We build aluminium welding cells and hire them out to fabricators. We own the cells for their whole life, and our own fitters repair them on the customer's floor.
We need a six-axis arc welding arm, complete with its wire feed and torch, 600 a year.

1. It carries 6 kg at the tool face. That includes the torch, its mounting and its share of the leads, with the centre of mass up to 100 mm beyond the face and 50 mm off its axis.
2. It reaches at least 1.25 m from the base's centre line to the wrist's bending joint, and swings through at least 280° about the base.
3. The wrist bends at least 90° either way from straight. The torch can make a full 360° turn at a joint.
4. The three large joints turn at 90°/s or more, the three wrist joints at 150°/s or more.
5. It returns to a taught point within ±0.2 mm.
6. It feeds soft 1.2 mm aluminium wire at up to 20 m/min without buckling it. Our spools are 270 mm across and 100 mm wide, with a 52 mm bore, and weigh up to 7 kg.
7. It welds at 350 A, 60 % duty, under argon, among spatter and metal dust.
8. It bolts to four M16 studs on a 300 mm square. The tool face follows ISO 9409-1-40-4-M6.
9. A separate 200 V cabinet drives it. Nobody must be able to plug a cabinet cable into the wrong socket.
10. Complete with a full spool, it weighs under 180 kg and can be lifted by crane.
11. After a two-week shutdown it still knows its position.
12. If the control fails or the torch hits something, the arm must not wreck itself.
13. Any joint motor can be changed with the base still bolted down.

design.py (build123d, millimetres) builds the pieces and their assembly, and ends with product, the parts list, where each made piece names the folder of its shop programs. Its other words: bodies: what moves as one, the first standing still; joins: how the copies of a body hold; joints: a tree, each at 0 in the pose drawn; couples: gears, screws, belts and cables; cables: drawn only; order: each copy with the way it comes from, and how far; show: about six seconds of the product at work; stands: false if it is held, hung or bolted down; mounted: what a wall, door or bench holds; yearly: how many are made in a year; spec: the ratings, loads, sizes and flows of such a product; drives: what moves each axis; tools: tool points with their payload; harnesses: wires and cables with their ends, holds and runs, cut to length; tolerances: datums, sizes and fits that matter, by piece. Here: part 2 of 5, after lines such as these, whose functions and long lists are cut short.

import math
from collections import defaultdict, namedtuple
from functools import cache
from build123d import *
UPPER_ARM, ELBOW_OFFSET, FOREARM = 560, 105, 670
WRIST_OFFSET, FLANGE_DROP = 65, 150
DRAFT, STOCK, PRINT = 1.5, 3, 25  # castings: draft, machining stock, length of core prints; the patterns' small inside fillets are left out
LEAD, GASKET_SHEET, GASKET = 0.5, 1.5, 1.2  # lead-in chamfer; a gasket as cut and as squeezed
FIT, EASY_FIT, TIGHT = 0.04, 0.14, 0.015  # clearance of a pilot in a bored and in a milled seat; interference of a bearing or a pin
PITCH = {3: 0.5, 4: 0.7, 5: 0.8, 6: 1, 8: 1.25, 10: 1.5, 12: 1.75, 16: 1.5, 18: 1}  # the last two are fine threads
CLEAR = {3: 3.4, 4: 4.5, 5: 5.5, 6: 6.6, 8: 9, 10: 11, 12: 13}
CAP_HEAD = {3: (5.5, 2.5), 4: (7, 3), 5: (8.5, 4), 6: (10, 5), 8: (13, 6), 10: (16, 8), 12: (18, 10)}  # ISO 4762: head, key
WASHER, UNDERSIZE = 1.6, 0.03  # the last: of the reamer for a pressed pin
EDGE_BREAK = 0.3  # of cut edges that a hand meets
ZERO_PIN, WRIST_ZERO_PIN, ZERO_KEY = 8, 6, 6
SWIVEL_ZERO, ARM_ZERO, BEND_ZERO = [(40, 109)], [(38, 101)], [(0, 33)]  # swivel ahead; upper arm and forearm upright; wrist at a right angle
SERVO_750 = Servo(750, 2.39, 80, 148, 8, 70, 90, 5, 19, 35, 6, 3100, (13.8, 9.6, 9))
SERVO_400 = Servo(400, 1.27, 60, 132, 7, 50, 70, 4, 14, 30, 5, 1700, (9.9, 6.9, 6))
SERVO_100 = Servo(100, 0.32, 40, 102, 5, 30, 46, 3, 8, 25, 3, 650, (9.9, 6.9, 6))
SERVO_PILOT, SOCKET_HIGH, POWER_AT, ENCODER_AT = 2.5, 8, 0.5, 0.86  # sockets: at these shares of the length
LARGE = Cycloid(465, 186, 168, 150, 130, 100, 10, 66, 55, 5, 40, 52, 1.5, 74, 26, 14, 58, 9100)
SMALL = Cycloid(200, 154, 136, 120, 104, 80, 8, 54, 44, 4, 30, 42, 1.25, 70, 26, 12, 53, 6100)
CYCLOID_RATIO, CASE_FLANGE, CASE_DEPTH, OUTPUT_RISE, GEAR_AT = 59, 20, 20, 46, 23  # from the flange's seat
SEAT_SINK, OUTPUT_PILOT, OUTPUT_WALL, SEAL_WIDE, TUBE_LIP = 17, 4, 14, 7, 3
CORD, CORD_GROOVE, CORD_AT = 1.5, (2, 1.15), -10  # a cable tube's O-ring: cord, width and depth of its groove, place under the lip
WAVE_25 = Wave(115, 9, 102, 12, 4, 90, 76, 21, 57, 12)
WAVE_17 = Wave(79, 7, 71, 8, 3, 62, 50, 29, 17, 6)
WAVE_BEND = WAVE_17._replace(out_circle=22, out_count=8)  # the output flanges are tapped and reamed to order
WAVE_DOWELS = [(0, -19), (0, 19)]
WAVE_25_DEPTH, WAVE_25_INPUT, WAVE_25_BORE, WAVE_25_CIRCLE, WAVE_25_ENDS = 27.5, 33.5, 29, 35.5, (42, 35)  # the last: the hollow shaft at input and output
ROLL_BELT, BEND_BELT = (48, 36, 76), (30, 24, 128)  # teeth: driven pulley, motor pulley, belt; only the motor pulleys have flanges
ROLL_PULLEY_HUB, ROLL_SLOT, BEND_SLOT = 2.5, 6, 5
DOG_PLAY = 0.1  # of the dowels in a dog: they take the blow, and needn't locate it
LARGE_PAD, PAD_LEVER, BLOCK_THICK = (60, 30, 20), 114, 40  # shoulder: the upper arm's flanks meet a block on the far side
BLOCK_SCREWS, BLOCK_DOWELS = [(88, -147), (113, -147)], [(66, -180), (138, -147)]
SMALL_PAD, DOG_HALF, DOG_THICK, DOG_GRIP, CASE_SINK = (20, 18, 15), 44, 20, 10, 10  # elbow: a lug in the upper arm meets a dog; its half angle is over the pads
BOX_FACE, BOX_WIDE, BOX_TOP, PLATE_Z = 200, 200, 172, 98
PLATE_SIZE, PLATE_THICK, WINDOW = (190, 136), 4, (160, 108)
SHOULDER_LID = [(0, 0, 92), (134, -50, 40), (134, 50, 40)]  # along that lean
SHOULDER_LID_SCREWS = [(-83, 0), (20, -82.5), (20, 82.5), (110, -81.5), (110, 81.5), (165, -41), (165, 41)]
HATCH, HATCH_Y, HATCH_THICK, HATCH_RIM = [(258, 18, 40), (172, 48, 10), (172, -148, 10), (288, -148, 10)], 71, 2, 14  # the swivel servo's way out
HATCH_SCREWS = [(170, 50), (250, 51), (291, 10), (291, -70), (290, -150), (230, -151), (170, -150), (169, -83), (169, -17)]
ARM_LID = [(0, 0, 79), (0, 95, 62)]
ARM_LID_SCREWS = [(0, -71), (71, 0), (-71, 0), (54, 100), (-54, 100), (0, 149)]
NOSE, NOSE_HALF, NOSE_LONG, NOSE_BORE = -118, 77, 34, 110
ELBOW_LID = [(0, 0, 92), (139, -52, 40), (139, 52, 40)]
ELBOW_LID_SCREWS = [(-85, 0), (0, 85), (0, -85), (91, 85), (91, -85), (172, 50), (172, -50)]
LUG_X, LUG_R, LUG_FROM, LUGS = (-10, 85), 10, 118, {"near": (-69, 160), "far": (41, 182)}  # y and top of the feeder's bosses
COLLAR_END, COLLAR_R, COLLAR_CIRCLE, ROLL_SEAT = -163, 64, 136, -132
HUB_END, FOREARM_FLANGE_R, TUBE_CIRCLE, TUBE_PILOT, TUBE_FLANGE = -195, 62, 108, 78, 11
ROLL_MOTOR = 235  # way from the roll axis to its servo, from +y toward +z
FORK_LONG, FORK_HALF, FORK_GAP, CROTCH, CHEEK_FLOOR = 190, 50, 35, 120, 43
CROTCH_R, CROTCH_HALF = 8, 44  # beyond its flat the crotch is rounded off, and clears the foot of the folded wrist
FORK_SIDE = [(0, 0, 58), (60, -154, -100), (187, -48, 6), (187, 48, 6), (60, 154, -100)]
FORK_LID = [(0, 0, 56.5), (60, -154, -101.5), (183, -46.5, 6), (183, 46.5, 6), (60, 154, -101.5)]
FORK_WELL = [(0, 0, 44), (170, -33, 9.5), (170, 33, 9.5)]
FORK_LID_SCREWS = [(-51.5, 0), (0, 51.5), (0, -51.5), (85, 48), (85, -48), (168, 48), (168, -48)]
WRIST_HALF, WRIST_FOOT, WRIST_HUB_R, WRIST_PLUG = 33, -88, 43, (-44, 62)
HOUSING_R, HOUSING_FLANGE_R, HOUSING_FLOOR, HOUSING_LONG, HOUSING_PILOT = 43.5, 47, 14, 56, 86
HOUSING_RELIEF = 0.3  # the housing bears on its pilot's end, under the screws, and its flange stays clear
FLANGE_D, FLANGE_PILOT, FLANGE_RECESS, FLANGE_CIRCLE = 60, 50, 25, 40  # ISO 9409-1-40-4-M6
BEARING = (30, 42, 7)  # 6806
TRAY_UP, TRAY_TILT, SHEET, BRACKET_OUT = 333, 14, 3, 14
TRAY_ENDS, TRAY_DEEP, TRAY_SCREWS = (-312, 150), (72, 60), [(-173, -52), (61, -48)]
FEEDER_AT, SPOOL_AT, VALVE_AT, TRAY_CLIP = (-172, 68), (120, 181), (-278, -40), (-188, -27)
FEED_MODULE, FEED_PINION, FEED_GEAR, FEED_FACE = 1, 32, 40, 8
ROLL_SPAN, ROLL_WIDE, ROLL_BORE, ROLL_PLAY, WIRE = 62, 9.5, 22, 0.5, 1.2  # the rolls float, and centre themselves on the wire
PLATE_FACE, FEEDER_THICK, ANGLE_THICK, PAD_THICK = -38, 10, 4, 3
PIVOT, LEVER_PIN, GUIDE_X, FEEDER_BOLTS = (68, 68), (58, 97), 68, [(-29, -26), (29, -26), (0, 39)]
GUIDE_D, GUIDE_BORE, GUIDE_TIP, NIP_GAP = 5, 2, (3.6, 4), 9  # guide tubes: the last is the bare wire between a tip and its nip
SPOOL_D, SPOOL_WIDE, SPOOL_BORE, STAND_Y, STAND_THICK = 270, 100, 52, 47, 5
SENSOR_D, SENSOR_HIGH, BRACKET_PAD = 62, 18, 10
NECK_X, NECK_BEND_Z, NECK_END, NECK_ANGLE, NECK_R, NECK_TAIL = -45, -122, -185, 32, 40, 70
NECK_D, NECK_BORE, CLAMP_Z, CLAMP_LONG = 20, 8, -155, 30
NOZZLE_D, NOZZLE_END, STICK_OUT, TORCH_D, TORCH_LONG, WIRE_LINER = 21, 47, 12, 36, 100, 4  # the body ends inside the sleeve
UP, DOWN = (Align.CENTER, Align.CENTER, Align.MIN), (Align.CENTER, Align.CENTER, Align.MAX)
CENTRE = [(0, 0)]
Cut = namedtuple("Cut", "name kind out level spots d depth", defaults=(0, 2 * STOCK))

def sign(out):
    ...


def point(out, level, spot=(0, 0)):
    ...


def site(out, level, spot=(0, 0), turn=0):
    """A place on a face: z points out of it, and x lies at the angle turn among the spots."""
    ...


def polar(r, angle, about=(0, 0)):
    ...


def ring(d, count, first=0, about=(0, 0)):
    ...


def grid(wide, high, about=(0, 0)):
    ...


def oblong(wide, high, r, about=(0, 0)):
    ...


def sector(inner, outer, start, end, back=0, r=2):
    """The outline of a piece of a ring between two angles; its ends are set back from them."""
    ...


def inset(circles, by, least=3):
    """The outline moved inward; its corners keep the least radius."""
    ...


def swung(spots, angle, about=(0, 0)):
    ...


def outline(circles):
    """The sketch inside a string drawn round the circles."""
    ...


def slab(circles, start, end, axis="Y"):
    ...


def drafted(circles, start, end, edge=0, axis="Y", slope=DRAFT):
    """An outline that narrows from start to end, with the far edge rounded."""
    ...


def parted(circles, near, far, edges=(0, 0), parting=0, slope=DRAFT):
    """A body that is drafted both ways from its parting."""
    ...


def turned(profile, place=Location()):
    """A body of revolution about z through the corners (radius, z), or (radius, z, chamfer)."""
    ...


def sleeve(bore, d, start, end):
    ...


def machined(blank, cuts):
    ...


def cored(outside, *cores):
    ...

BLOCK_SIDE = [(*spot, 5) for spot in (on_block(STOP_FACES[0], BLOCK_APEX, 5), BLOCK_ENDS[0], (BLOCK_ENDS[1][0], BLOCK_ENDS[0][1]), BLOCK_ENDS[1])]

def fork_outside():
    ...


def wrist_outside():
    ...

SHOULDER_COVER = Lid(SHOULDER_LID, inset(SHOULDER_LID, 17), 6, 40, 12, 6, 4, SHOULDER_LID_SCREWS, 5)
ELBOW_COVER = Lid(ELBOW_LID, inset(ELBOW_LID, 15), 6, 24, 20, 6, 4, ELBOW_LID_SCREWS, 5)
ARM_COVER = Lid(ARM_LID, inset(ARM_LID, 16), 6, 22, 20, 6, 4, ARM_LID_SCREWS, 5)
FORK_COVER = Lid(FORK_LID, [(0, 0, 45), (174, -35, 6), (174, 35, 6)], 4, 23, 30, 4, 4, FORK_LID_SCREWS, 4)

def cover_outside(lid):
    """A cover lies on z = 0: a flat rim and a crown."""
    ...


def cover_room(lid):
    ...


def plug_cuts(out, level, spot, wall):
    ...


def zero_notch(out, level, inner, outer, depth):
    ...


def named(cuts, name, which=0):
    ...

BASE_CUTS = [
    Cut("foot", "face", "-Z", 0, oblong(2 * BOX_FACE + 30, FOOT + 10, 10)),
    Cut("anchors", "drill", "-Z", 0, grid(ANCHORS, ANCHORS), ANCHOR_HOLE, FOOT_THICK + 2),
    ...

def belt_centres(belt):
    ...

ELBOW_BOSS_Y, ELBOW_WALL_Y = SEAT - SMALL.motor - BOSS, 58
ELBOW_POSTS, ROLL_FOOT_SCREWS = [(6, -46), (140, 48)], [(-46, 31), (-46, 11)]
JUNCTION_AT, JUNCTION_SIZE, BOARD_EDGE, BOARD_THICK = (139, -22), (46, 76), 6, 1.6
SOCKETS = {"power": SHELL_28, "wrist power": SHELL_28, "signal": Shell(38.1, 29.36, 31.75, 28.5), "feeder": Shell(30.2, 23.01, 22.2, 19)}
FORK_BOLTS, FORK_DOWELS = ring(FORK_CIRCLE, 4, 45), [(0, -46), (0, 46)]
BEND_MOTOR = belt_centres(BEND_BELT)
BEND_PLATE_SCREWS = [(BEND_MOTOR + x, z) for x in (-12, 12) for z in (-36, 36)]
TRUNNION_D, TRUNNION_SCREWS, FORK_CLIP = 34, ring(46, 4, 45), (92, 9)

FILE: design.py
FORK_CUTS = [
    *[cut for out in ("-Y", "+Y") for cut in (
        Cut("cover face", "face", out, sign(out) * FORK_HALF, inset(FORK_SIDE, -2)),
        Cut("well", "pocket", out, sign(out) * FORK_HALF, FORK_WELL, 0, FORK_HALF - CHEEK_FLOOR),
        Cut("cover screws", "tap", out, sign(out) * FORK_HALF, FORK_LID_SCREWS, 4, 9))],
    Cut("reducer bore", "bore", "-Y", -CHEEK_FLOOR, CENTRE, WAVE_17.body, CHEEK_FLOOR - FORK_GAP + 1),
    Cut("reducer screws", "tap", "-Y", -CHEEK_FLOOR, ring(WAVE_17.circle, WAVE_17.count), 3, CHEEK_FLOOR - FORK_GAP + 1),
    Cut("plate screws", "tap", "-Y", -CHEEK_FLOOR, BEND_PLATE_SCREWS, 4, 8.5),
    Cut("trunnion bore", "bore", "+Y", CHEEK_FLOOR, CENTRE, TRUNNION_D, CHEEK_FLOOR - FORK_GAP + 1),
    Cut("trunnion screws", "tap", "+Y", CHEEK_FLOOR, TRUNNION_SCREWS, 4, CHEEK_FLOOR - FORK_GAP + 2),
    Cut("cable clip", "tap", "+Y", CHEEK_FLOOR, [FORK_CLIP], 4, CHEEK_FLOOR - FORK_GAP + 2),
    Cut("zero pin", "ream", "+Y", CHEEK_FLOOR, BEND_ZERO, WRIST_ZERO_PIN, CHEEK_FLOOR - FORK_GAP + 1),
    Cut("root face", "face", "+X", FORK_LONG, oblong(120, 120, 5)),
    Cut("cable way", "recess", "+X", FORK_LONG, CENTRE, 68, 16),
    Cut("tube screws", "tap", "+X", FORK_LONG, FORK_BOLTS, 6, 12),
    Cut("dowels", "ream", "+X", FORK_LONG, FORK_DOWELS, 5, 7),
]


def fork_pattern():
    with BuildPart() as fork:
        add(fork_outside())
        for way in (-1, 1):
            add(drafted(inset(FORK_WELL, 2), way * (FORK_HALF + 3), way * (CHEEK_FLOOR + 2), 2), mode=Mode.SUBTRACT)
    return fork.part


def fork_cores():
    """The gap between the cheeks, and the servo's room."""
    half = [(CROTCH + CROTCH_R, CROTCH_HALF, -CROTCH_R), (CROTCH + 6, 68, 12), (-68, 68, 12)]
    gap = parted(half + [(x, -z, r) for x, z, r in half[::-1]], -FORK_GAP, FORK_GAP, (6, 6))
    with BuildPart() as room:
        add(parted(oblong(52, 92, 16, (BEND_MOTOR, 0)), -30, 30, (8, 8)))
        add(drafted(oblong(47, 54, 6, (BEND_MOTOR, 4)), -20, -FORK_HALF - 15))
        add(drafted(oblong(48, 80, 17, (BEND_MOTOR, 0)), 20, FORK_HALF + 15))
    return [gap, room.part]


def make_wrist_fork():
    return machined(cored(fork_pattern(), *fork_cores()), FORK_CUTS)


# ================================================================ wrist body
BEND_FACE, BEND_WALL = WAVE_17.rise - CHEEK_FLOOR, 6
HOUSING_SCREWS, FOOT_GRIP = grid(28, 74), 12  # from outside, so that the twist drive comes out whole
FOOT_SCREWS = swung(HOUSING_SCREWS, 0, (-WRIST_OFFSET, 0))
WRIST_CUTS = [
    *[Cut("hub face", "recess", out, sign(out) * (WRIST_HALF + STOCK), CENTRE, 2 * WRIST_HUB_R, STOCK) for out in ("-Y", "+Y")],
    Cut("reducer recess", "recess", "-Y", -WRIST_HALF, CENTRE, WAVE_17.body + 4, WRIST_HALF + BEND_FACE - 3),
    Cut("output pilot", "bore", "-Y", BEND_FACE - 3, CENTRE, WAVE_17.output, 3),
    Cut("output screws", "drill", "-Y", BEND_FACE, ring(WAVE_BEND.out_circle, WAVE_BEND.out_count), CLEAR[4], BEND_WALL + 3),
    Cut("output dowels", "ream", "-Y", BEND_FACE, WAVE_DOWELS, 4, 5),
    Cut("cable clip", "tap", "-Y", BEND_FACE, CENTRE, 4, BEND_WALL + 4),
    *plug_cuts("-Y", -WRIST_HALF + 0.5, WRIST_PLUG, 9),
    Cut("zero pin", "ream", "+Y", WRIST_HALF, BEND_ZERO, WRIST_ZERO_PIN, 6),
    Cut("bearing seat", "bore", "+Y", WRIST_HALF, CENTRE, BEARING[1] - TIGHT, BEARING[2]),
    Cut("bearing shoulder", "recess", "+Y", WRIST_HALF - BEARING[2], CENTRE, BEARING[1] - 3, 6),
    Cut("screw face", "recess", "+Y", BEND_FACE + BEND_WALL + 3, CENTRE, WAVE_BEND.out_circle + 9, 3),
    Cut("foot", "face", "-Z", WRIST_FOOT, [(-WRIST_OFFSET, 0, HOUSING_FLANGE_R + 3)]),
    Cut("housing pilot", "bore", "-Z", WRIST_FOOT, [(-WRIST_OFFSET, 0)], HOUSING_PILOT, 3),
    Cut("housing screws", "drill", "-Z", WRIST_FOOT + 3, FOOT_SCREWS, CLEAR[4], FOOT_GRIP - 2),
    *[Cut("screw seats", "pocket", out, sign(out) * HOUSING_FLANGE_R, oblong(14, 14, 3.3, (x, WRIST_FOOT + FOOT_GRIP + 7)), 0, HOUSING_FLANGE_R - WRIST_HALF) for out in ("-Y", "+Y") for x, _ in FOOT_SCREWS[:2]],
]


def wrist_pattern():
    return cored(wrist_outside(), drafted([(0, 0, WAVE_17.body / 2)], -WRIST_HALF - 3, BEND_FACE - 5, 3))


def wrist_core():
    with BuildPart() as core:
        add(parted([(-54, 56, 15), (-72, 53, 19), (-81, WRIST_FOOT - 18, 10), (-49, WRIST_FOOT - 18, 10)], -25, 25, (6, 6)))
        add(parted([(0, 0, 35), (-55, 20, 12), (-55, -45, 12)], BEND_FACE + BEND_WALL + 2, 22, (3, 3)))
        add(parted(oblong(20, 90, 5, (-44, WRIST_FOOT + 25)), -8, 8, (3, 3)))
        add(drafted([(0, 0, 17)], 18, WRIST_HALF + 18))
    return core.part


def make_wrist_body():
    return machined(cored(wrist_pattern(), wrist_core()), WRIST_CUTS)


# ================================================================ covers and gaskets
def cover_cuts(lid):
    return [
        Cut("rim", "face", "-Z", 0, inset(lid.rim, -2)),
        Cut("screw seats", "recess", "+Z", lid.flange + 1, lid.screws, 2 * lid.screw, 1.5),
        Cut("screws", "drill", "-Z", 0, lid.screws, CLEAR[lid.screw], lid.flange + 1),
    ]


def cover(lid):
    return machined(cored(cover_outside(lid), cover_room(lid)), cover_cuts(lid))


def make_shoulder_cover():
    return cover(SHOULDER_COVER)


def make_elbow_cover():
    return cover(ELBOW_COVER)


def make_arm_cover():
    return cover(ARM_COVER)


def make_fork_cover():
    return cover(FORK_COVER)


def gasket(rim, window, screws, screw=5):
    with BuildPart() as part:
        with BuildSketch():
            add(outline(rim))
            add(outline(window), mode=Mode.SUBTRACT)
            with Locations(*screws):
                Circle(CLEAR[screw] / 2, mode=Mode.SUBTRACT)
        extrude(amount=GASKET_SHEET)
    return part.part


def make_shoulder_gasket():
    return gasket(SHOULDER_LID, inset(SHOULDER_LID, 18), SHOULDER_LID_SCREWS)


def make_hatch_gasket():
    return gasket(HATCH, inset(HATCH, HATCH_RIM), HATCH_SCREWS)


def make_arm_gasket():
    return gasket(ARM_LID, inset(ARM_LID, 15), ARM_LID_SCREWS)


def make_elbow_gasket():
    return gasket(ELBOW_LID, inset(ELBOW_LID, 14), ELBOW_LID_SCREWS)


def make_fork_gasket():
    return gasket(FORK_LID, FORK_WELL, FORK_LID_SCREWS, FORK_COVER.screw)


# ================================================================ torch bracket, under the wrapping
PAD_UNDER, PAD_SCREWS, PAD_DOWEL = -SENSOR_HIGH - BRACKET_PAD, [(0, -23), (0, 23)], [(-24, 0)]
CLAMP_SCREWS, CLAMP_GAP, CLAMP_WIDE, CAP_THICK = (37, 16), 1, 48, 20
TORCH_CUTS = [
    Cut("pad", "face", "+Z", -SENSOR_HIGH, [(-8, 0, 45)], 0, 9),
    Cut("pad screws", "drill", "+Z", -SENSOR_HIGH, PAD_SCREWS, CLEAR[6], BRACKET_PAD + 4),
    Cut("dowel", "ream", "+Z", -SENSOR_HIGH, PAD_DOWEL, 5, 7),
    *[Cut("screw seats", "pocket", "+X", SENSOR_D / 2, oblong(30, 16, 5.5, (way * 25.5, PAD_UNDER - 8)), 0, SENSOR_D / 2 + 8) for way in (-1, 1)],
    Cut("clamp face", "pocket", "-X", NECK_X - 3, oblong(CLAMP_WIDE + 16, CLAMP_LONG + 16, 9, (0, CLAMP_Z)), 0, 3 + CLAMP_GAP / 2),
    Cut("clamp screws", "tap", "-X", NECK_X + CLAMP_GAP / 2, grid(*CLAMP_SCREWS, (0, CLAMP_Z)), 5, 11),
    Cut("clamp bore", "recess", "-Z", CLAMP_Z - CLAMP_LONG / 2 - 2, [(NECK_X, 0)], NECK_D, CLAMP_LONG + 4),
]


def torch_bracket_outside():
    with BuildPart() as bracket:
        add(turned([(0, PAD_UNDER - 3), (SENSOR_D / 2, PAD_UNDER - 1), (SENSOR_D / 2, 2 - SENSOR_HIGH), (0, 4 - SENSOR_HIGH)]))
        add(parted([(-28, -35, 17), (-21, CLAMP_Z, 8)], -10, 10, (3, 3)))
        add(parted([(21, -25, 6), (-25, -25, 6), (-20, -42, 8)], -7, 7, (3, 3)))
        add(parted(oblong(26, CLAMP_LONG + 2, 4, (NECK_X + 11, CLAMP_Z)), -CLAMP_WIDE / 2, CLAMP_WIDE / 2, (2, 2)))
    return bracket.part


def make_torch_bracket():
    return machined(torch_bracket_outside(), TORCH_CUTS)


CAP_CUTS = [
    Cut("screws", "drill", "+Z", CAP_THICK, grid(*CLAMP_SCREWS), CLEAR[5], CAP_THICK + 1),
    Cut("clamp bore", "recess", "+Y", CLAMP_LONG / 2, [(0, -CLAMP_GAP / 2)], NECK_D, CLAMP_LONG / 2 + 1),
    Cut("clamp bore", "recess", "-Y", -CLAMP_LONG / 2, [(0, -CLAMP_GAP / 2)], NECK_D, CLAMP_LONG / 2 + 1),
]


def make_torch_clamp_cap():
    with BuildPart() as cap:
        Box(CLAMP_WIDE + 2, CLAMP_LONG, CAP_THICK, align=UP)
    return machined(cap.part, CAP_CUTS)


# ================================================================ gears
Teeth = namedtuple("Teeth", "module count start end")
BACKLASH, PRESSURE_ANGLE, KEYWAY = 0.06, 20, {3: 1.4, 5: 2.3, 6: 2.8}  # keyways to DIN 6885


def tooth_outline(teeth):
    pitch = teeth.module * teeth.count / 2
    base, root, tip = pitch * math.cos(math.radians(PRESSURE_ANGLE)), pitch - 1.25 * teeth.module, pitch + teeth.module
    involute = lambda r: math.tan(math.acos(base / r)) - math.acos(base / r)
    half = lambda r: math.degrees((math.pi * teeth.module / 2 - BACKLASH) / (2 * pitch) + involute(pitch) - involute(max(r, base)))
    with BuildSketch() as sketch:
        with BuildLine():
            for k in range(teeth.count):
                mid, step = 360 * k / teeth.count, 360 / teeth.count
                for way in (-1, 1):
                    ThreePointArc(*(polar(r, mid + way * half(r)) for r in (root, pitch, tip)))
                Line(polar(tip, mid - half(tip)), polar(tip, mid + half(tip)))
                Line(polar(root, mid + half(root)), polar(root, mid + step - half(root)))
        make_face()
    return sketch.sketch


def tip_radius(teeth):
    return teeth.module * (teeth.count / 2 + 1)


def gear(profile, teeth, cuts, bore=0, key=0):
    with BuildPart() as part:
        add(turned(profile))
        with BuildSketch(Plane.XY.offset(teeth.start)):
            Circle(tip_radius(teeth) + 1)
            add(tooth_outline(teeth), mode=Mode.SUBTRACT)
        extrude(amount=teeth.end - teeth.start, mode=Mode.SUBTRACT)
        if key:
            Box(bore / 2 + KEYWAY[key], key, 100, align=(Align.MIN, Align.CENTER, Align.CENTER), mode=Mode.SUBTRACT)
    return machined(part.part, cuts)


def wheel_sizes(unit):
    teeth, bore, pilot = Teeth(unit.module, unit.wheel, -unit.face, 0), unit.tube / 2 + 2, unit.shaft / 2
    profile = [(bore, -unit.face, LEAD), (tip_radius(teeth), -unit.face), (tip_radius(teeth), 0), (pilot, 0, LEAD), (pilot, -2), (bore, -2)]
    return profile, teeth, [Cut("screws", "drill", "-Z", -unit.face, ring(unit.in_circle, 6), CLEAR[unit.in_screw], unit.face - 1)]


def pinion_sizes(teeth, hub, bore, key):
    foot = teeth.start - 9
    profile = [(bore / 2, foot, LEAD), (hub / 2, foot, LEAD), (hub / 2, teeth.start), (tip_radius(teeth), teeth.start), (tip_radius(teeth), teeth.end), (bore / 2, teeth.end, LEAD)]
    return profile, teeth, [Cut("set screw", "tap", "+Y", hub / 2, [(0, foot + 4.5)], 5, (hub - bore) / 2 + 2)], bore, key


def motor_pinion(unit, servo):
    return pinion_sizes(Teeth(unit.module, unit.pinion, servo.reach - unit.face - 1, servo.reach), servo.shaft + 13, servo.shaft, servo.key)


FEED_PINION_SIZES = pinion_sizes(Teeth(FEED_MODULE, FEED_PINION, 0, FEED_FACE), 23, 10, 3)
FEED_TEETH, FEED_BUSH, FEED_HUB, DRIVE_PIN = Teeth(FEED_MODULE, FEED_GEAR, 0, FEED_FACE), (8, 12, 16), FEED_FACE + ROLL_WIDE, [(15, 0)]
FEED_GEAR_SIZES = (
    [(FEED_BUSH[1] / 2, 0, LEAD), (tip_radius(FEED_TEETH), 0), (tip_radius(FEED_TEETH), FEED_FACE), ((ROLL_BORE - FIT) / 2, FEED_FACE), ((ROLL_BORE - FIT) / 2, FEED_HUB, LEAD), (FEED_BUSH[1] / 2, FEED_HUB, LEAD)],
    FEED_TEETH, [Cut("drive pin", "drill", "-Z", 0, DRIVE_PIN, 3, FEED_FACE + 1)])


def make_large_wheel():
    return gear(*wheel_sizes(LARGE))


def make_small_wheel():
    return gear(*wheel_sizes(SMALL))


def make_large_pinion():
    return gear(*motor_pinion(LARGE, SERVO_750))


def make_small_pinion():
    return gear(*motor_pinion(SMALL, SERVO_400))


def make_feed_pinion():
    return gear(*FEED_PINION_SIZES)


def make_feed_gear():
    return gear(*FEED_GEAR_SIZES)


# ================================================================ turned pieces of the arm
def tube_profile(unit):
    r, end, lip = unit.tube / 2, -OUTPUT_RISE - unit.motor, TUBE_LIP - 0.1
    return [(r - 3, end, 1), (r, end, 1), (r, 0), (r + 4, 0), (r + 4, lip), (r - 3, lip, 2)]


def cable_tube(unit):
    wide, deep = CORD_GROOVE
    return cored(turned(tube_profile(unit)), turned(sleeve(unit.tube - 2 * deep, unit.tube, CORD_AT - wide / 2, CORD_AT + wide / 2)))


def make_large_cable_tube():
    return cable_tube(LARGE)


def make_small_cable_tube():
    return cable_tube(SMALL)


COLLAR_LONG, COLLAR_SEAT, COLLAR_GRIP = NOSE - COLLAR_END, NOSE - ROLL_SEAT, 10
COLLAR_PROFILE = [
    (WAVE_25.body / 2, -5, LEAD), ((NOSE_BORE - EASY_FIT) / 2, -5, LEAD), ((NOSE_BORE - EASY_FIT) / 2, 0), (NOSE_HALF - 2.5, 0, LEAD), (NOSE_HALF - 2.5, 12), (COLLAR_R, COLLAR_LONG, LEAD),
    (WAVE_25.d / 2 + 1, COLLAR_LONG, LEAD), (WAVE_25.d / 2 + 1, COLLAR_SEAT), (WAVE_25.body / 2, COLLAR_SEAT, LEAD)]
COLLAR_CUTS = [
    *[Cut("screw groove", "pocket", "+Z", COLLAR_LONG, [(*inner, 6.5), (*outer, 6.5)], 0, COLLAR_LONG - COLLAR_GRIP) for inner, outer in zip(ring(COLLAR_CIRCLE + 2, 8, 22.5), ring(COLLAR_CIRCLE + 22, 8, 22.5))],
    Cut("screws", "drill", "+Z", COLLAR_GRIP, ring(COLLAR_CIRCLE, 8, 22.5), CLEAR[6], COLLAR_GRIP + 1),
    Cut("reducer screws", "tap", "-Z", -5, ring(WAVE_25.circle, WAVE_25.count), WAVE_25.screw, COLLAR_SEAT + 7),
    zero_notch("+Z", COLLAR_LONG, WAVE_25.d / 2 - 1, COLLAR_R, 5),
]


def make_forearm_collar():
    return machined(turned(COLLAR_PROFILE), COLLAR_CUTS)


ROLL_FACE = ROLL_SEAT - WAVE_25.rise
HUB_LONG, HUB_STEP, HUB_FLOOR, LINER_D, LINER_SCREWS = ROLL_FACE - HUB_END, ROLL_FACE - COLLAR_END + 1, 10, WAVE_25_BORE - 2, ring(36, 2)
HUB_PROFILE = [
    (LINER_D / 2, 2), (22, 2), (22, 0), (WAVE_25.output / 2, 0), (WAVE_25.output / 2, -2, LEAD), (WAVE_25.d / 2, -2, LEAD), (WAVE_25.d / 2, HUB_STEP), (FOREARM_FLANGE_R, HUB_STEP, LEAD),
    (FOREARM_FLANGE_R, HUB_LONG, LEAD), ((TUBE_PILOT - FIT) / 2, HUB_LONG), ((TUBE_PILOT - FIT) / 2, HUB_LONG + 4, LEAD), (34, HUB_LONG + 4, LEAD), (34, HUB_FLOOR), (LINER_D / 2, HUB_FLOOR, LEAD)]
HUB_CUTS = [
    Cut("tube screws", "tap", "+Z", HUB_LONG, ring(TUBE_CIRCLE, 8, 22.5), 5, 12),
    Cut("output screws", "drill", "-Z", 0, ring(WAVE_25.out_circle, WAVE_25.out_count), CLEAR[4], HUB_FLOOR + 1),
    Cut("cable tube screws", "tap", "-Z", 2, LINER_SCREWS, 3, HUB_FLOOR - 1),
    zero_notch("-Z", HUB_STEP, FOREARM_FLANGE_R - 1, FOREARM_FLANGE_R, 4),
]


def make_forearm_hub():
    return machined(turned(HUB_PROFILE), HUB_CUTS)


LINER_LONG, LINER_BORE = 76, 17  # it keeps the wires on the axis, and off the reducer's shaft, the pulley and its screws
LINER_PROFILE = [(LINER_BORE / 2, -LINER_LONG, 1.5), (LINER_D / 2 - 0.05, -LINER_LONG, LEAD), (LINER_D / 2 - 0.05, HUB_FLOOR), (22, HUB_FLOOR), (22, HUB_FLOOR + 3), (LINER_BORE / 2, HUB_FLOOR + 3, 1.5)]
LINER_CUTS = [Cut("screws", "drill", "+Z", HUB_FLOOR + 3, LINER_SCREWS, CLEAR[3], 4)]


def make_roll_cable_tube():
    return machined(turned(LINER_PROFILE), LINER_CUTS)


JOURNAL, JOURNAL_D, FLOAT = WRIST_HALF - CHEEK_FLOOR, BEARING[0] - 0.02, 0.3  # the trunnion slides in the bearing, and centres itself there before it is screwed down
TRUNNION_PROFILE = [
    (12, JOURNAL - BEARING[2], 1.5), (JOURNAL_D / 2, JOURNAL - BEARING[2], LEAD), (JOURNAL_D / 2, JOURNAL + FLOAT),
    ((TRUNNION_D - FLOAT) / 2, JOURNAL + FLOAT, LEAD), ((TRUNNION_D - FLOAT) / 2, 0), (28, 0), (28, 3, LEAD), (12, 3, 2.5)]
TRUNNION_CUTS = [Cut("screws", "drill", "+Z", 3, TRUNNION_SCREWS, CLEAR[4], 4), Cut("jacking threads", "tap", "+Z", 3, swung(TRUNNION_SCREWS[::2], -45), 4, 4.5)]


def make_wrist_trunnion():
    return machined(turned(TRUNNION_PROFILE), TRUNNION_CUTS)


FLANGE_SEAL = (FLANGE_D, 80, 8)
HOUSING_PROFILE = [  # z points down from the wrist body's foot
    (SERVO_100.pilot / 2, -3, LEAD), ((HOUSING_PILOT - FIT) / 2, -3, LEAD), ((HOUSING_PILOT - FIT) / 2, HOUSING_RELIEF), (HOUSING_FLANGE_R, HOUSING_RELIEF, LEAD), (HOUSING_FLANGE_R, 8),
    (HOUSING_R, 14), (HOUSING_R, HOUSING_LONG, 1), (FLANGE_SEAL[1] / 2, HOUSING_LONG, LEAD), (FLANGE_SEAL[1] / 2, HOUSING_LONG - FLANGE_SEAL[2]), (WAVE_17.d / 2, HOUSING_LONG - FLANGE_SEAL[2]),
    (WAVE_17.d / 2, HOUSING_FLOOR), (SERVO_100.pilot / 2, HOUSING_FLOOR)]
HOUSING_CUTS = [
    Cut("servo screws", "tap", "-Z", -3, ring(SERVO_100.circle, 4, 45), 3, 8),
    Cut("reducer screws", "tap", "-Z", -3, ring(WAVE_17.circle, WAVE_17.count), 3, HOUSING_FLOOR + 4),
    Cut("body screws", "tap", "-Z", -3, HOUSING_SCREWS, 4, 12.5),
    zero_notch("+Z", HOUSING_LONG, HOUSING_R - 5, HOUSING_R, 2),  # in line with the tool flange's dowel
    *[cut for out in ("+X", "-X") for spots in [[(sign(out) * 6, 6)]] for cut in (  # grease goes in at one, and out at the other
        Cut("plug seat", "recess", out, sign(out) * HOUSING_FLANGE_R, spots, 10, 2.5),
        Cut("grease hole", "drill", out, sign(out) * (HOUSING_FLANGE_R - 2.5), spots, 4.2, 32),
        Cut("grease plug", "tap", out, sign(out) * (HOUSING_FLANGE_R - 2.5), spots, 5, 8))],
]


def make_wrist_housing():
    return machined(turned(HOUSING_PROFILE), HOUSING_CUTS)


FLANGE_THICK = FLANGE_DROP + WRIST_FOOT - HOUSING_FLOOR - WAVE_17.flange - WAVE_17.rise
FLANGE_PROFILE = [  # z points down from the reducer's output face
    (0, 0), (WAVE_17.output / 2, 0), (WAVE_17.output / 2, -3, LEAD), (FLANGE_D / 2, -3, 1), (FLANGE_D / 2, FLANGE_THICK - 5, LEAD), ((FLANGE_PILOT - FIT) / 2, FLANGE_THICK - 5),
    ((FLANGE_PILOT - FIT) / 2, FLANGE_THICK, LEAD), (FLANGE_RECESS / 2, FLANGE_THICK, LEAD), (FLANGE_RECESS / 2, 4), (0, 4)]
FLANGE_CUTS = [
    Cut("output screws", "drill", "+Z", 4, ring(WAVE_17.out_circle, WAVE_17.out_count), CLEAR[4], 5),
    Cut("output dowels", "ream", "-Z", 0, WAVE_DOWELS, 4, 5),
    Cut("tool screws", "tap", "+Z", FLANGE_THICK, ring(FLANGE_CIRCLE, 4, 45), 6, FLANGE_THICK + 2),
    Cut("tool dowel", "ream", "+Z", FLANGE_THICK, [(FLANGE_CIRCLE / 2, 0)], 6, 7),
]


def make_tool_flange():
    return machined(turned(FLANGE_PROFILE), FLANGE_CUTS)


# ================================================================ turned pieces of feeder and torch
ROLL_R = FEED_MODULE * FEED_GEAR / 2 - 0.1
ROLL_PROFILE = [(*corner, LEAD) for corner in sleeve(ROLL_BORE, 2 * ROLL_R, 0, ROLL_WIDE)]
ROLL_CUTS = [Cut("drive pin", "drill", "-Z", 0, DRIVE_PIN, 3.2, 5)]
GROOVE_R, GROOVE_DEEP = 1, 0.45  # a pair pinches the wire before the rims meet; the radius is that of the nearest tool


def make_feed_roll():
    with BuildPart() as roll:
        add(turned(ROLL_PROFILE))
        with Locations((0, 0, ROLL_WIDE / 2)):
            Torus(ROLL_R - GROOVE_DEEP + GROOVE_R, GROOVE_R, mode=Mode.SUBTRACT)
    return machined(roll.part, ROLL_CUTS)


SPACER_PROFILE = [(*corner, 0.3) for corner in sleeve(8.2, 16, 0, FEEDER_THICK)]
WIRE_UP = FEEDER_THICK + FEED_FACE + (ROLL_WIDE + ROLL_PLAY) / 2  # the wire, from the plate's face
GUIDE_SIDE, GUIDE_HIGH, GUIDE_DOWELS = 20, WIRE_UP + 9, [(-6, -6), (6, 6)]
GUIDE_CUTS = [Cut("screw", "tap", "-Z", 0, CENTRE, 6, 12), Cut("guide thread", "tap", "+X", GUIDE_SIDE / 2, [(0, WIRE_UP)], 10, 23), Cut("dowels", "drill", "-Z", 0, GUIDE_DOWELS, 4, 7),
              Cut("lock screw", "tap", "+Z", GUIDE_HIGH, CENTRE, 5, 6)]
GUIDE_HALF, GUIDE_SEAT = ROLL_SPAN / 2 - NIP_GAP, GUIDE_D - UNDERSIZE
GUIDE_END = [(GUIDE_D / 2, GUIDE_HALF - GUIDE_TIP[1]), (GUIDE_TIP[0] / 2, GUIDE_HALF), (GUIDE_BORE / 2, GUIDE_HALF, 0.4)]
CENTRE_POST, CENTRE_SCREWS = (16, 35, 28), [(0, -12), (0, 12)]
CENTRE_CUTS = [
    Cut("screws", "drill", "+Z", CENTRE_POST[2], CENTRE_SCREWS, CLEAR[4], CENTRE_POST[2] + 1),
    Cut("room for the motor screw", "drill", "-Z", 0, CENTRE, 12, 7),
    Cut("guide tube", "ream", "+X", CENTRE_POST[0] / 2, [(0, WIRE_UP)], GUIDE_SEAT, CENTRE_POST[0] + 1),
]
SWIVEL_UP, SWIVEL_END, CLIP_GROOVE = 7, -FEEDER_THICK - 3, (-FEEDER_THICK - 1.2, -FEEDER_THICK - 0.3)
SWIVEL_PROFILE = [(0, SWIVEL_END), (4 - FIT, SWIVEL_END, LEAD), (4 - FIT, 0), (6.5, 0), (6.5, 2 * SWIVEL_UP, 1), (0, 2 * SWIVEL_UP)]
SWIVEL_CUTS = [Cut("rod", "drill", "+X", 6.5, [(0, SWIVEL_UP)], 6.2, 14)]
KNOB_PROFILE = [(0, 0), (8, 0, 1), (8, 30, 2), (0, 30)]
KNOB_CUTS = [Cut("thread", "tap", "-Z", 0, CENTRE, 6, 22)]
OUTLET_FLOOR = ROLL_SPAN + GUIDE_HALF - GUIDE_X - GUIDE_SIDE / 2  # here the guide tube meets the conduit's nose
OUTLET_PROFILE = [(0, -18), (5, -18, 1), (5, -3), (3.9, -3), (3.9, 0), (9, 0, LEAD), (9, 40, 1), (5, 40, LEAD), (5, OUTLET_FLOOR), (0, OUTLET_FLOOR)]
OUTLET_CUTS = [Cut("set screw", "tap", "+X", 9, [(0, 26)], 4, 6), Cut("guide tube", "ream", "-Z", -18, CENTRE, GUIDE_SEAT, 19 + OUTLET_FLOOR)]


def make_roll_spacer():
    return turned(SPACER_PROFILE)


def make_guide_post():
    with BuildPart() as block:
        Box(GUIDE_SIDE, GUIDE_SIDE, GUIDE_HIGH, align=UP)
    return machined(block.part, GUIDE_CUTS)


def make_centre_post():
    with BuildPart() as block:
        Box(*CENTRE_POST, align=UP)
    return machined(block.part, CENTRE_CUTS)


def make_guide_tube():
    return turned([(r, -z, *chamfer) for r, z, *chamfer in GUIDE_END[::-1]] + GUIDE_END)


def make_swivel_pin():
    return machined(cored(turned(SWIVEL_PROFILE), turned(sleeve(6, 8, *CLIP_GROOVE))), SWIVEL_CUTS)


def make_pressure_knob():
    return machined(turned(KNOB_PROFILE), KNOB_CUTS)


def make_wire_outlet():
    return machined(turned(OUTLET_PROFILE), OUTLET_CUTS)


# z runs from the neck's end toward the arc. The tip holder screws into the neck until it seats, the insulator onto the holder, and the nozzle onto the insulator.
HOLDER_THREAD, HOLDER_PITCH, HOLDER_IN, HOLDER_FLATS, NOZZLE_THREAD, THREAD_END, NOZZLE_SEAT, TIP_SEAT = 12, 1, 10, 9, 18, 12, 3, 24
HOLDER_PROFILE = [
    (3.25, -HOLDER_IN), (HOLDER_THREAD / 2, -HOLDER_IN, LEAD), (HOLDER_THREAD / 2, THREAD_END), (5.25, THREAD_END + 1), (5.25, TIP_SEAT, LEAD), (2.5, TIP_SEAT), (2.5, 16), (3.25, 16)]
HOLDER_CUTS = [Cut("gas holes", "drill", "+X", 5.25, [(0, 14.5)], 2.5, 11.5), Cut("contact tip", "tap", "+Z", TIP_SEAT, CENTRE, 6, 10)]
HOLDER_MILLING = [Cut("spanner flats", "pocket", "+Z", TIP_SEAT, oblong(20, 8, 3, (0, way * (HOLDER_FLATS / 2 + 4))), 0, 6) for way in (-1, 1)]

NOZZLE_PROFILE = [(8.5, NOZZLE_SEAT), (NOZZLE_D / 2, NOZZLE_SEAT, 0.3), (NOZZLE_D / 2, NOZZLE_END - 14), (NOZZLE_D / 2 - 1.5, NOZZLE_END, 0.3), (7.5, NOZZLE_END), (8.5, NOZZLE_END - 14)]
NOZZLE_CUTS = [Cut("thread", "tap", "-Z", NOZZLE_SEAT, CENTRE, NOZZLE_THREAD, THREAD_END)]


def make_tip_holder():
    return machined(turned(HOLDER_PROFILE), HOLDER_CUTS + HOLDER_MILLING)


def make_gas_nozzle():
    return machined(turned(NOZZLE_PROFILE), NOZZLE_CUTS)


def bent(corners, radius, d, bore=0):
    with BuildPart() as rod:
        with BuildLine() as path:
            FilletPolyline(*corners, radius=radius)
        with BuildSketch(Plane(corners[0], z_dir=Vector(corners[1]) - Vector(corners[0]))):
            Circle(d / 2)
            if bore:
                Circle(bore / 2, mode=Mode.SUBTRACT)
        sweep(path=path.wire())
    return rod.part


NECK_PATH = [(NECK_X, 0, NECK_END), (NECK_X, 0, NECK_BEND_Z), tuple(point("+Y", 0, polar(NECK_TAIL, 90 + NECK_ANGLE, (NECK_X, NECK_BEND_Z))))]
HANGER_D, HANGER_R, HANGER_THREADS, HANGER_IN = 12, 30, (32, 15), 13
HANGER_PATH = [(135, 71, -41), (135, -115, -41), (419, -235, 91), (358, -226, -62)]  # it leans out to pass the shoulder


def make_hanger_rod():
    return bent(HANGER_PATH, HANGER_R, HANGER_D)


# ================================================================ sheet pieces
# The base lies on z = 0. A flange stands up from it: its outer face lies at y, and its outline and holes are given in x and z.
Sheet = namedtuple("Sheet", "thick base holes flanges cuts", defaults=((), ()))
Flange = namedtuple("Flange", "y side holes")


def round_holes(spots, d):
    return [[(*spot, d / 2)] for spot in spots]


def slots(spots, d, travel):
    return [[(u - travel / 2, v, d / 2), (u + travel / 2, v, d / 2)] for u, v in spots]


def bend_span(sheet, flange):
    """Where a bend begins and ends along x, and the side of the base on which it lies."""
    ends = [u for u, v, r in flange.side if abs(v - 2 * sheet.thick) < 1e-6]
    return min(ends), max(ends), 1 if flange.y > max(v for _, v, _ in sheet.base) else -1


def edges_broken(leaf, normal, at_bend):
    """A flat part of a bent piece, its free edges broken on both sides."""
    with BuildPart() as part:
        add(leaf)
        chamfer([edge for edge in part.faces().filter_by(normal).edges() if not at_bend(edge.center())], EDGE_BREAK)
    return part.part


def folded(sheet, brushed=False):
    t = sheet.thick
    with BuildPart() as part:
        base = slab(sheet.base, 0, t, "Z")
        add(edges_broken(base, Axis.Z, lambda spot: any(abs(spot.Y - flange.y) < 3 * t for flange in sheet.flanges)) if brushed else base)
        for hole in sheet.holes:
            add(slab(hole, 0, t, "Z"), mode=Mode.SUBTRACT)
        for flange in sheet.flanges:
            start, end, way = bend_span(sheet, flange)
            with BuildSketch(Plane.YZ.offset(start)):
                with Locations((flange.y - way * 2 * t, 2 * t)):
                    Circle(2 * t)
                    Circle(t, mode=Mode.SUBTRACT)
                    Rectangle(2 * t, 2 * t, align=(Align.MIN if way > 0 else Align.MAX, Align.MAX), mode=Mode.INTERSECT)
            extrude(amount=end - start)
            wall = slab(flange.side, flange.y, flange.y - way * t)
            add(edges_broken(wall, Axis.Y, lambda spot: spot.Z < 3 * t) if brushed else wall)
            for hole in flange.holes:
                add(slab(hole, flange.y, flange.y - way * t), mode=Mode.SUBTRACT)
    return machined(part.part, sheet.cuts)


ROLL_MOTOR_AT, ROLL_MOTOR_X = polar(belt_centres(ROLL_BELT), ROLL_MOTOR, (0, ELBOW_OFFSET)), -75
ROLL_FOOT = ELBOW_BOSS_Y - ROLL_MOTOR_AT[0]
SERVO_100_CUTS = [Cut("servo screws", "tap", "-Z", 0, ring(SERVO_100.circle, 4, 45), 3, SHEET + 1)]
ROLL_BRACKET = Sheet(
    SHEET, [(-22, ROLL_FOOT - 2 * SHEET, 0), (-18, -18, 4), (20, -18, 4), (62, 10, 0), (62, ROLL_FOOT - 2 * SHEET, 0)], round_holes(CENTRE, SERVO_100.pilot + 0.3),
    [Flange(ROLL_FOOT, [(-22, 2 * SHEET, 0), (62, 2 * SHEET, 0), (58, 37, 4), (27, 37, 4), (18, 18, 0), (-22, 18, 0)],
            slots([(ROLL_MOTOR_AT[1] - z, x - ROLL_MOTOR_X + SHEET) for x, z in ROLL_FOOT_SCREWS], CLEAR[5], ROLL_SLOT))], SERVO_100_CUTS)
BEND_PLATE = Sheet(SHEET, oblong(46, 83, 6), round_holes(CENTRE, SERVO_100.pilot + 0.3) + slots(swung(BEND_PLATE_SCREWS, 0, (-BEND_MOTOR, 0)), CLEAR[4], BEND_SLOT), cuts=SERVO_100_CUTS)

HATCH_SHEET = Sheet(HATCH_THICK, HATCH, round_holes(HATCH_SCREWS, CLEAR[5]))
BASE_SOCKETS = [("power", (-57, -28)), ("wrist power", (-2, -28)), ("signal", (48, -28))]  # three pin patterns, so that no cable fits another's socket
BATTERY_BOARD_AT, BATTERY_BOARD_SIZE, BOARD_POST = (-12, 25), (124, 48), 15
BATTERY_POSTS = grid(*(size - 2 * BOARD_EDGE for size in BATTERY_BOARD_SIZE), BATTERY_BOARD_AT)
CELL_AT, CELL_SCREWS, CELL_BARREL, EARTH_STUD = (65, 28), [(0, -16), (0, 16)], (21, 57), (73, -4)
CONNECTOR_PLATE = Sheet(
    PLATE_THICK, oblong(*PLATE_SIZE, 6),
    round_holes(swung(named(BASE_CUTS, "plate screws").spots, 0, (0, -PLATE_Z)), CLEAR[5]) + round_holes(BATTERY_POSTS, CLEAR[4]) + [[(*spot, SOCKETS[kind].rear / 2 + 0.5)] for kind, spot in BASE_SOCKETS]
    + round_holes([CELL_AT], CELL_BARREL[0] + 1),
    cuts=[Cut("socket screws", "tap", "+Z", PLATE_THICK, [s for kind, spot in BASE_SOCKETS for s in grid(*[SOCKETS[kind].square] * 2, spot)], 3, PLATE_THICK + 1),
          Cut("holder screws", "tap", "+Z", PLATE_THICK, swung(CELL_SCREWS, 0, CELL_AT), 3, PLATE_THICK + 1),
          Cut("earth", "tap", "+Z", PLATE_THICK, [EARTH_STUD], 4, PLATE_THICK + 1.5)])


def on_tray(x, z):
    """A point of the tray's frame in the elbow's."""
    return swung([(x, z)], -TRAY_TILT, (0, TRAY_UP))[0]


BUNDLE_CLAMP = on_tray(30, -113)


def feeder_bracket(side):
    y, top = LUGS[side]
    face, front, back = y + math.copysign(BRACKET_OUT, y), LUG_X[0] - 20, LUG_X[1] + 13
    inner, root = y - math.copysign(9, y), face - math.copysign(2 * SHEET, y)
    wall = [(front, top + 2 * SHEET, 0), (back, top + 2 * SHEET, 0), (*on_tray(102, -40), 6), (*on_tray(-205, -40), 6), (-260, 250, 6), (-60, 214, -30)]
    holes = round_holes([on_tray(*spot) for spot in TRAY_SCREWS], CLEAR[6]) + round_holes([BUNDLE_CLAMP] * (side == "near"), CLEAR[12])
    foot = [(*spot, 0) for spot in grid(back - front, abs(root - inner), ((front + back) / 2, (root + inner) / 2))]
    drilled = [Cut("foot screws", "drill", "-Z", 0, [(x, y) for x in LUG_X], CLEAR[6], SHEET + 1)]
    return Sheet(SHEET, foot, [], [Flange(face, swung(wall, 0, (0, -top)), [swung(hole, 0, (0, -top)) for hole in holes])], drilled)


TRAY_SIDES = (LUGS["near"][0] - BRACKET_OUT - SHEET, LUGS["far"][0] + BRACKET_OUT + SHEET)
ANGLE_BACK = PLATE_FACE + FEEDER_THICK + ANGLE_THICK
ANGLE_SCREWS, STAND_SCREWS, VALVE_SCREWS = [(FEEDER_AT[0] + x, -50) for x in (-32, 32)], [(x, STAND_Y - 26) for x in (20, 115)], [(VALVE_AT[0], VALVE_AT[1] + y) for y in (-12, 12)]


def tray_flange(y, screws):  # the tray is drawn upside down
    front, back = TRAY_ENDS
    holes = round_holes([(x, -z) for x, z in screws], CLEAR[6]) + round_holes([(HANGER_PATH[0][0], -HANGER_PATH[0][2])], HANGER_D + 0.4)
    return Flange(-y, [(front, 2 * SHEET, 0), (back, 2 * SHEET, 0), (back - 3, TRAY_DEEP[1] - 3, 3), (front + 62, TRAY_DEEP[0] - 3, 3), (front + 3, 15, 3)], holes)


TRAY_SHEET = Sheet(
    SHEET, [(*spot, 0) for spot in grid(TRAY_ENDS[1] - TRAY_ENDS[0], TRAY_SIDES[1] - TRAY_SIDES[0] - 4 * SHEET, (sum(TRAY_ENDS) / 2, -sum(TRAY_SIDES) / 2))],
    round_holes([(x, -y) for x, y in ANGLE_SCREWS + STAND_SCREWS], CLEAR[6]) + round_holes([(x, -y) for x, y in VALVE_SCREWS], CLEAR[4]) + [oblong(28, 12, 2, (VALVE_AT[0] + 7, -VALVE_AT[1]))],
    [tray_flange(TRAY_SIDES[0], [*TRAY_SCREWS, TRAY_CLIP]), tray_flange(TRAY_SIDES[1], TRAY_SCREWS)])
ROLL_UP = math.sqrt((FEED_MODULE * (FEED_PINION + FEED_GEAR) / 2) ** 2 - (ROLL_SPAN / 2) ** 2)
LOWER_ROLLS = [(way * ROLL_SPAN / 2, ROLL_UP) for way in (-1, 1)]
FEEDER_UP = (FEEDER_AT[0], FEEDER_AT[1] - PAD_THICK)
BUSH_FLANGE, BUSH_SHANK = (22, 3), (10, 6.5)  # the feeder is live; its bushes reach through the angle into the pad
FEEDER_ANGLE = Sheet(
    ANGLE_THICK, [(*spot, 0) for spot in grid(92, 32, (FEEDER_AT[0], ANGLE_BACK - 2 * ANGLE_THICK - 16))], round_holes(ANGLE_SCREWS, BUSH_SHANK[0] + 0.4),
    [Flange(ANGLE_BACK, [(FEEDER_AT[0] - 46, 2 * ANGLE_THICK, 0), (FEEDER_AT[0] + 46, 2 * ANGLE_THICK, 0), (FEEDER_UP[0], FEEDER_UP[1] + 6, 44)],
            round_holes(swung(FEEDER_BOLTS, 0, FEEDER_UP), CLEAR[6]) + round_holes(swung(LOWER_ROLLS, 0, FEEDER_UP), 8) + round_holes([FEEDER_UP], 21))])
FEEDER_PAD = Sheet(PAD_THICK, oblong(100, 46, 4, (FEEDER_AT[0], ANGLE_BACK - 21)), round_holes(ANGLE_SCREWS, BUSH_SHANK[0] + 0.4))
SPOOL_STAND = Sheet(  # behind the spool
    STAND_THICK, [(*spot, 0) for spot in grid(140, 32, (66, STAND_Y - 2 * STAND_THICK - 16))], round_holes(STAND_SCREWS, CLEAR[6]),
    [Flange(STAND_Y, [(-4, 2 * STAND_THICK, 0), (136, 2 * STAND_THICK, 0), (*SPOOL_AT, 26), (70, 70, 68)], round_holes([SPOOL_AT], CLEAR[10]) + [[(24, 34, 8), (108, 34, 8), (106, 126, 12), (68, 72, 48)]])])

UPPER_ROLLS = [(x, z + FEED_MODULE * FEED_GEAR) for x, z in LOWER_ROLLS]
WIRE_Z = ROLL_UP + FEED_MODULE * FEED_GEAR / 2
GUIDES, PIVOTS = [(way * GUIDE_X, WIRE_Z) for way in (-1, 1)], [(way * PIVOT[0], PIVOT[1]) for way in (-1, 1)]
FEEDER_HALF = [(32, -25, 15), (62, -6, -14), (70, 20, 10), (69, 70, 11)]
FEEDER_PLATE = Sheet(FEEDER_THICK, FEEDER_HALF + [(-x, z, r) for x, z, r in FEEDER_HALF[::-1]], round_holes(UPPER_ROLLS, 14), cuts=[
    Cut("motor pilot", "bore", "+Z", FEEDER_THICK, CENTRE, 20, FEEDER_THICK + 1),
    Cut("screws", "drill", "+Z", FEEDER_THICK, FEEDER_BOLTS + GUIDES, CLEAR[6], FEEDER_THICK + 1),
    Cut("guide dowels", "ream", "+Z", FEEDER_THICK, [spot for guide in GUIDES for spot in swung(GUIDE_DOWELS, 0, guide)], 4, 6),
    Cut("centre post", "tap", "+Z", FEEDER_THICK, swung(CENTRE_SCREWS, 0, (0, WIRE_Z)), 4, FEEDER_THICK + 2),
    Cut("axles", "tap", "+Z", FEEDER_THICK, LOWER_ROLLS + PIVOTS, 6, FEEDER_THICK + 2)])
PRESSURE_ARM = Sheet(FEEDER_THICK, [(*UPPER_ROLLS[1], 10), (*PIVOT, 10), (*LEVER_PIN, 8), (48, 77, -5)], [], cuts=[
    Cut("pivot", "ream", "+Z", FEEDER_THICK, [PIVOT], 8.1, FEEDER_THICK + 1),
    Cut("swivel pin", "ream", "+Z", FEEDER_THICK, [LEVER_PIN], 8, FEEDER_THICK + 1),
    Cut("axle", "tap", "+Z", FEEDER_THICK, UPPER_ROLLS[1:], 6, FEEDER_THICK + 2)])

LARGE_DOG = Sheet(BLOCK_THICK, BLOCK_SIDE, [], cuts=[  # its top lies against the shoulder
    Cut("screws", "drill", "+Z", BLOCK_THICK, BLOCK_SCREWS, CLEAR[12], BLOCK_THICK + 0.5),
    Cut("dowels", "ream", "+Z", BLOCK_THICK, BLOCK_DOWELS, 12 + DOG_PLAY, 20)])
DOG_RADII, DOG_SCREWS, DOG_DOWELS = (SMALL.output / 2 + 6.5, SMALL.d / 2 + 3), *([polar(SMALL.circle / 2, way * angle) for way in (-1, 1)] for angle in (22.5, 7))
SMALL_DOG = Sheet(DOG_THICK, sector(*DOG_RADII, -DOG_HALF, DOG_HALF, SMALL_PAD[2]), [], cuts=[  # it lies on the reducer's flange, and the dowels take the blow
    Cut("screw heads", "recess", "+Z", DOG_THICK, DOG_SCREWS, 14, DOG_THICK - DOG_GRIP),
    Cut("screws", "drill", "+Z", DOG_GRIP, DOG_SCREWS, CLEAR[8], DOG_GRIP + 0.5),
    Cut("dowels", "ream", "+Z", DOG_THICK, DOG_DOWELS, 8 + DOG_PLAY, DOG_THICK + 0.5)])


def make_large_stop_dog():
    return folded(LARGE_DOG)


def make_small_stop_dog():
    return folded(SMALL_DOG)


def make_shoulder_hatch():
    return folded(HATCH_SHEET)


def make_roll_motor_bracket():
    return folded(ROLL_BRACKET)


def make_bend_motor_plate():
    return folded(BEND_PLATE)


def make_connector_plate():
    return folded(CONNECTOR_PLATE)


def make_near_feeder_bracket():
    return folded(feeder_bracket("near"), brushed=True)


def make_far_feeder_bracket():
    return folded(feeder_bracket("far"), brushed=True)


def make_feeder_tray():
    return folded(TRAY_SHEET, brushed=True)


def make_feeder_angle():
    return folded(FEEDER_ANGLE)


def make_insulating_pad():
    return folded(FEEDER_PAD)


def make_spool_stand():
    return folded(SPOOL_STAND)


def make_feeder_plate():
    return folded(FEEDER_PLATE)


def make_pressure_arm():
    return folded(PRESSURE_ARM)


def board(size):
    with BuildPart() as part:
        with BuildSketch():
            Rectangle(*size)
            with Locations(*grid(size[0] - 2 * BOARD_EDGE, size[1] - 2 * BOARD_EDGE)):
                Circle(4.3 / 2, mode=Mode.SUBTRACT)
        extrude(amount=BOARD_THICK)
    return part.part


def make_battery_board():
    return board(BATTERY_BOARD_SIZE)


def make_junction_board():
    return board(JUNCTION_SIZE)


SPRING = dict(wire=2, outer=13, active_coils=8, free_length=40, fitted_length=34)


def make_pressure_spring():
    return turned(sleeve(SPRING["outer"] - 2 * SPRING["wire"], SPRING["outer"], 0, SPRING["fitted_length"]))


# ================================================================ bought units, drawn to their outside
def tapped(level, spots, d, depth, out="+Z"):
    return Cut("threads", "recess", out, level, spots, d, depth)


def threads(*cuts, male=False, pitch=None):
    return [{"male": male, "d": c.d, "pitch": pitch or PITCH.get(c.d, 1), "from": list(point(c.out, c.level, s)), "to": list(point(c.out, c.level - sign(c.out) * c.depth, s))} for c in cuts for s in c.spots]


def servo_sockets(servo):
    """Mouths of the power and the encoder socket; the flange's face is z = 0 and the shaft points up."""
    return (servo.frame / 2 + SOCKET_HIGH, 0, -round(POWER_AT * servo.length)), (round(0.4 * servo.frame) + 6, 0, -round(ENCODER_AT * servo.length))


def socketed(body, mouth, plug):
    with BuildPart() as part:
        add(body)
        with Locations(site("+X", mouth[0], mouth[1:])):
            Box(plug[0] + 3, plug[1] + 3, SOCKET_HIGH + 2, align=DOWN)
            Box(plug[0] + 0.4, plug[1] + 0.4, plug[2], align=DOWN, mode=Mode.SUBTRACT)
    return part.part


def servo_body(servo, start, end):
    with BuildPart() as part:
        with BuildSketch(Plane.XY.offset(-start)):
            RectangleRounded(servo.frame, servo.frame, 3)
            with Locations(*grid(servo.frame, servo.frame)):
                relief = servo.frame - servo.circle / math.sqrt(2) + CAP_HEAD[servo.screw][0] + 2
                RectangleRounded(relief, relief, 3, mode=Mode.SUBTRACT)
        extrude(amount=start - end)
    return part.part


def servo_parts(servo):
    """Where stator and brake end, and the rotor's radius."""
    return round(0.58 * servo.length), round(0.78 * servo.length), servo.frame / 4


def servo_stator(servo):
    stator, _, rotor = servo_parts(servo)
    with BuildPart() as part:
        add(slab(oblong(servo.frame, servo.frame, 3), 0, -servo.flange, "Z"))
        add(servo_body(servo, servo.flange, stator))
        add(turned([(0, 0), ((servo.pilot - FIT) / 2, 0), ((servo.pilot - FIT) / 2, SERVO_PILOT, LEAD), (0, SERVO_PILOT)]))
        add(turned([(0, -stator), (rotor + 0.5, -stator), (rotor + 0.5, -12), (servo.shaft / 2 + 0.03, -12), (servo.shaft / 2 + 0.03, 5), (0, 5)]), mode=Mode.SUBTRACT)
        with Locations(*ring(servo.circle, 4, 45)):
            Cylinder(CLEAR[servo.screw] / 2, servo.flange, align=DOWN, mode=Mode.SUBTRACT)
    return socketed(part.part, servo_sockets(servo)[0], servo.plug)


def keyed(profile, d, key, start, end):
    with BuildPart() as part:
        add(turned(profile))
        with Locations((0, 0, start)):
            Box(d / 2 + KEYWAY[key] - 0.2, key - 0.02, end - start, align=(Align.MIN, Align.CENTER, Align.MIN))
    return part.part


def servo_rotor(servo):
    (stator, brake, rotor), r = servo_parts(servo), servo.shaft / 2 - 0.005
    tail = [(0, -brake - 8), (r, -brake - 8), (r, -stator - 5), (1.3 * rotor, -stator - 5), (1.3 * rotor, -stator - 1), (r, -stator - 1), (r, 4 - stator)]
    return keyed([*tail, (rotor, 4 - stator), (rotor, -12.1), (r, -12.1), (r, servo.reach, LEAD), (0, servo.reach)], servo.shaft, servo.key, 11, servo.reach - 1)


def servo_brake(servo):
    (stator, brake, rotor), r = servo_parts(servo), servo.shaft / 2 + 0.03
    return cored(servo_body(servo, stator, brake), turned([(0, -brake), (r, -brake), (r, -stator - 5.1), (1.3 * rotor + 1, -stator - 5.1), (1.3 * rotor + 1, -stator), (0, -stator)]))


def servo_encoder(servo):
    brake, r = servo_parts(servo)[1], round(0.4 * servo.frame)
    cap = turned([(0, -servo.length), (r, -servo.length, 2), (r, -brake), (r - 6, -brake), (r - 6, -brake - 10), (0, -brake - 10)])
    return socketed(cap, servo_sockets(servo)[1], (14, 5.3, 4.5))


DOG_SEATS = tapped(CASE_FLANGE, DOG_DOWELS, 8, 12)


def cycloid_threads(unit):
    return tapped(OUTPUT_RISE, ring(unit.out_circle, 8, 22.5), unit.out_screw, 19), tapped(-GEAR_AT - 2, ring(unit.in_circle, 6), unit.in_screw, 12, "-Z")


def cycloid_case(unit, *holes):
    """The seat of the flange is z = 0; the output looks up, and its crossed rollers run in the case's groove."""
    body, race = (unit.body - FIT) / 2, unit.output / 2 + 0.02
    profile = [(race, -CASE_DEPTH), (body, -CASE_DEPTH, 1), (body, 0), (unit.d / 2, 0, LEAD), (unit.d / 2, CASE_FLANGE, LEAD), (race + 5, CASE_FLANGE), (race + 5, 36, 1), (race, 36), (race, 16), (race + 4, 12), (race, 8)]
    return machined(turned(profile), [tapped(CASE_FLANGE, ring(unit.circle, 8, 22.5), CLEAR[8], CASE_FLANGE), *holes])


def make_small_reducer_case():
    """The stop's lug passes over six sunk screws."""
    return cycloid_case(SMALL, tapped(CASE_FLANGE, ring(SMALL.circle, 8, -22.5)[2:], 14, CASE_SINK), DOG_SEATS)


def cycloid_output(unit):
    race, shaft, bore = (unit.output - FIT) / 2, unit.shaft / 2 + 0.02, unit.tube / 2 + 0.05
    profile = [(shaft, -CASE_DEPTH), (race, -CASE_DEPTH), (race, 8), (race + 4, 12), (race, 16), (race, OUTPUT_RISE, 1), (bore, OUTPUT_RISE, 1), (bore, 24), (shaft, 24), (shaft, 8), (shaft + 4, 8), (shaft + 4, -8), (shaft, -8)]
    return machined(turned(profile), [cycloid_threads(unit)[0], tapped(OUTPUT_RISE, [(unit.out_circle / 2, 0)], 6, 9)])


def cycloid_input(unit):
    r, bore = (unit.shaft - FIT) / 2, unit.tube / 2 + 2
    return machined(turned([(bore, -GEAR_AT - 2), (r, -GEAR_AT - 2, LEAD), (r, -7.95), (r + 4, -7.95), (r + 4, 7.95), (r, 7.95), (r, 23), (bore, 23)]), cycloid_threads(unit)[1:])


WAVE_25_THREADS = tapped(WAVE_25.rise, ring(WAVE_25.out_circle, WAVE_25.out_count), 4, 6), tapped(-WAVE_25_INPUT, ring(WAVE_25_CIRCLE, 6), 3, 4.5, "-Z")
BEND_THREADS, TWIST_THREADS = (tapped(wave.rise, ring(wave.out_circle, wave.out_count), 4, 10) for wave in (WAVE_BEND, WAVE_17))


def wave_case(wave, back, hole):
    """The seat of the flange is z = 0, and the output looks up. back: the outline behind the output's bearing."""
    body, race, top = (wave.body - FIT) / 2, wave.output / 2 + 0.02, wave.rise - 4
    profile = [(hole, back[0][1]), *back, (body, top, LEAD), (race, top), (race, top - 2), (race + 2.5, top - 4.5), (race, top - 7), (race, back[0][1] + 4), (hole, back[0][1] + 4)]
    return machined(turned(profile), [tapped(10, ring(wave.circle, wave.count), wave.screw + 0.5, 20)])
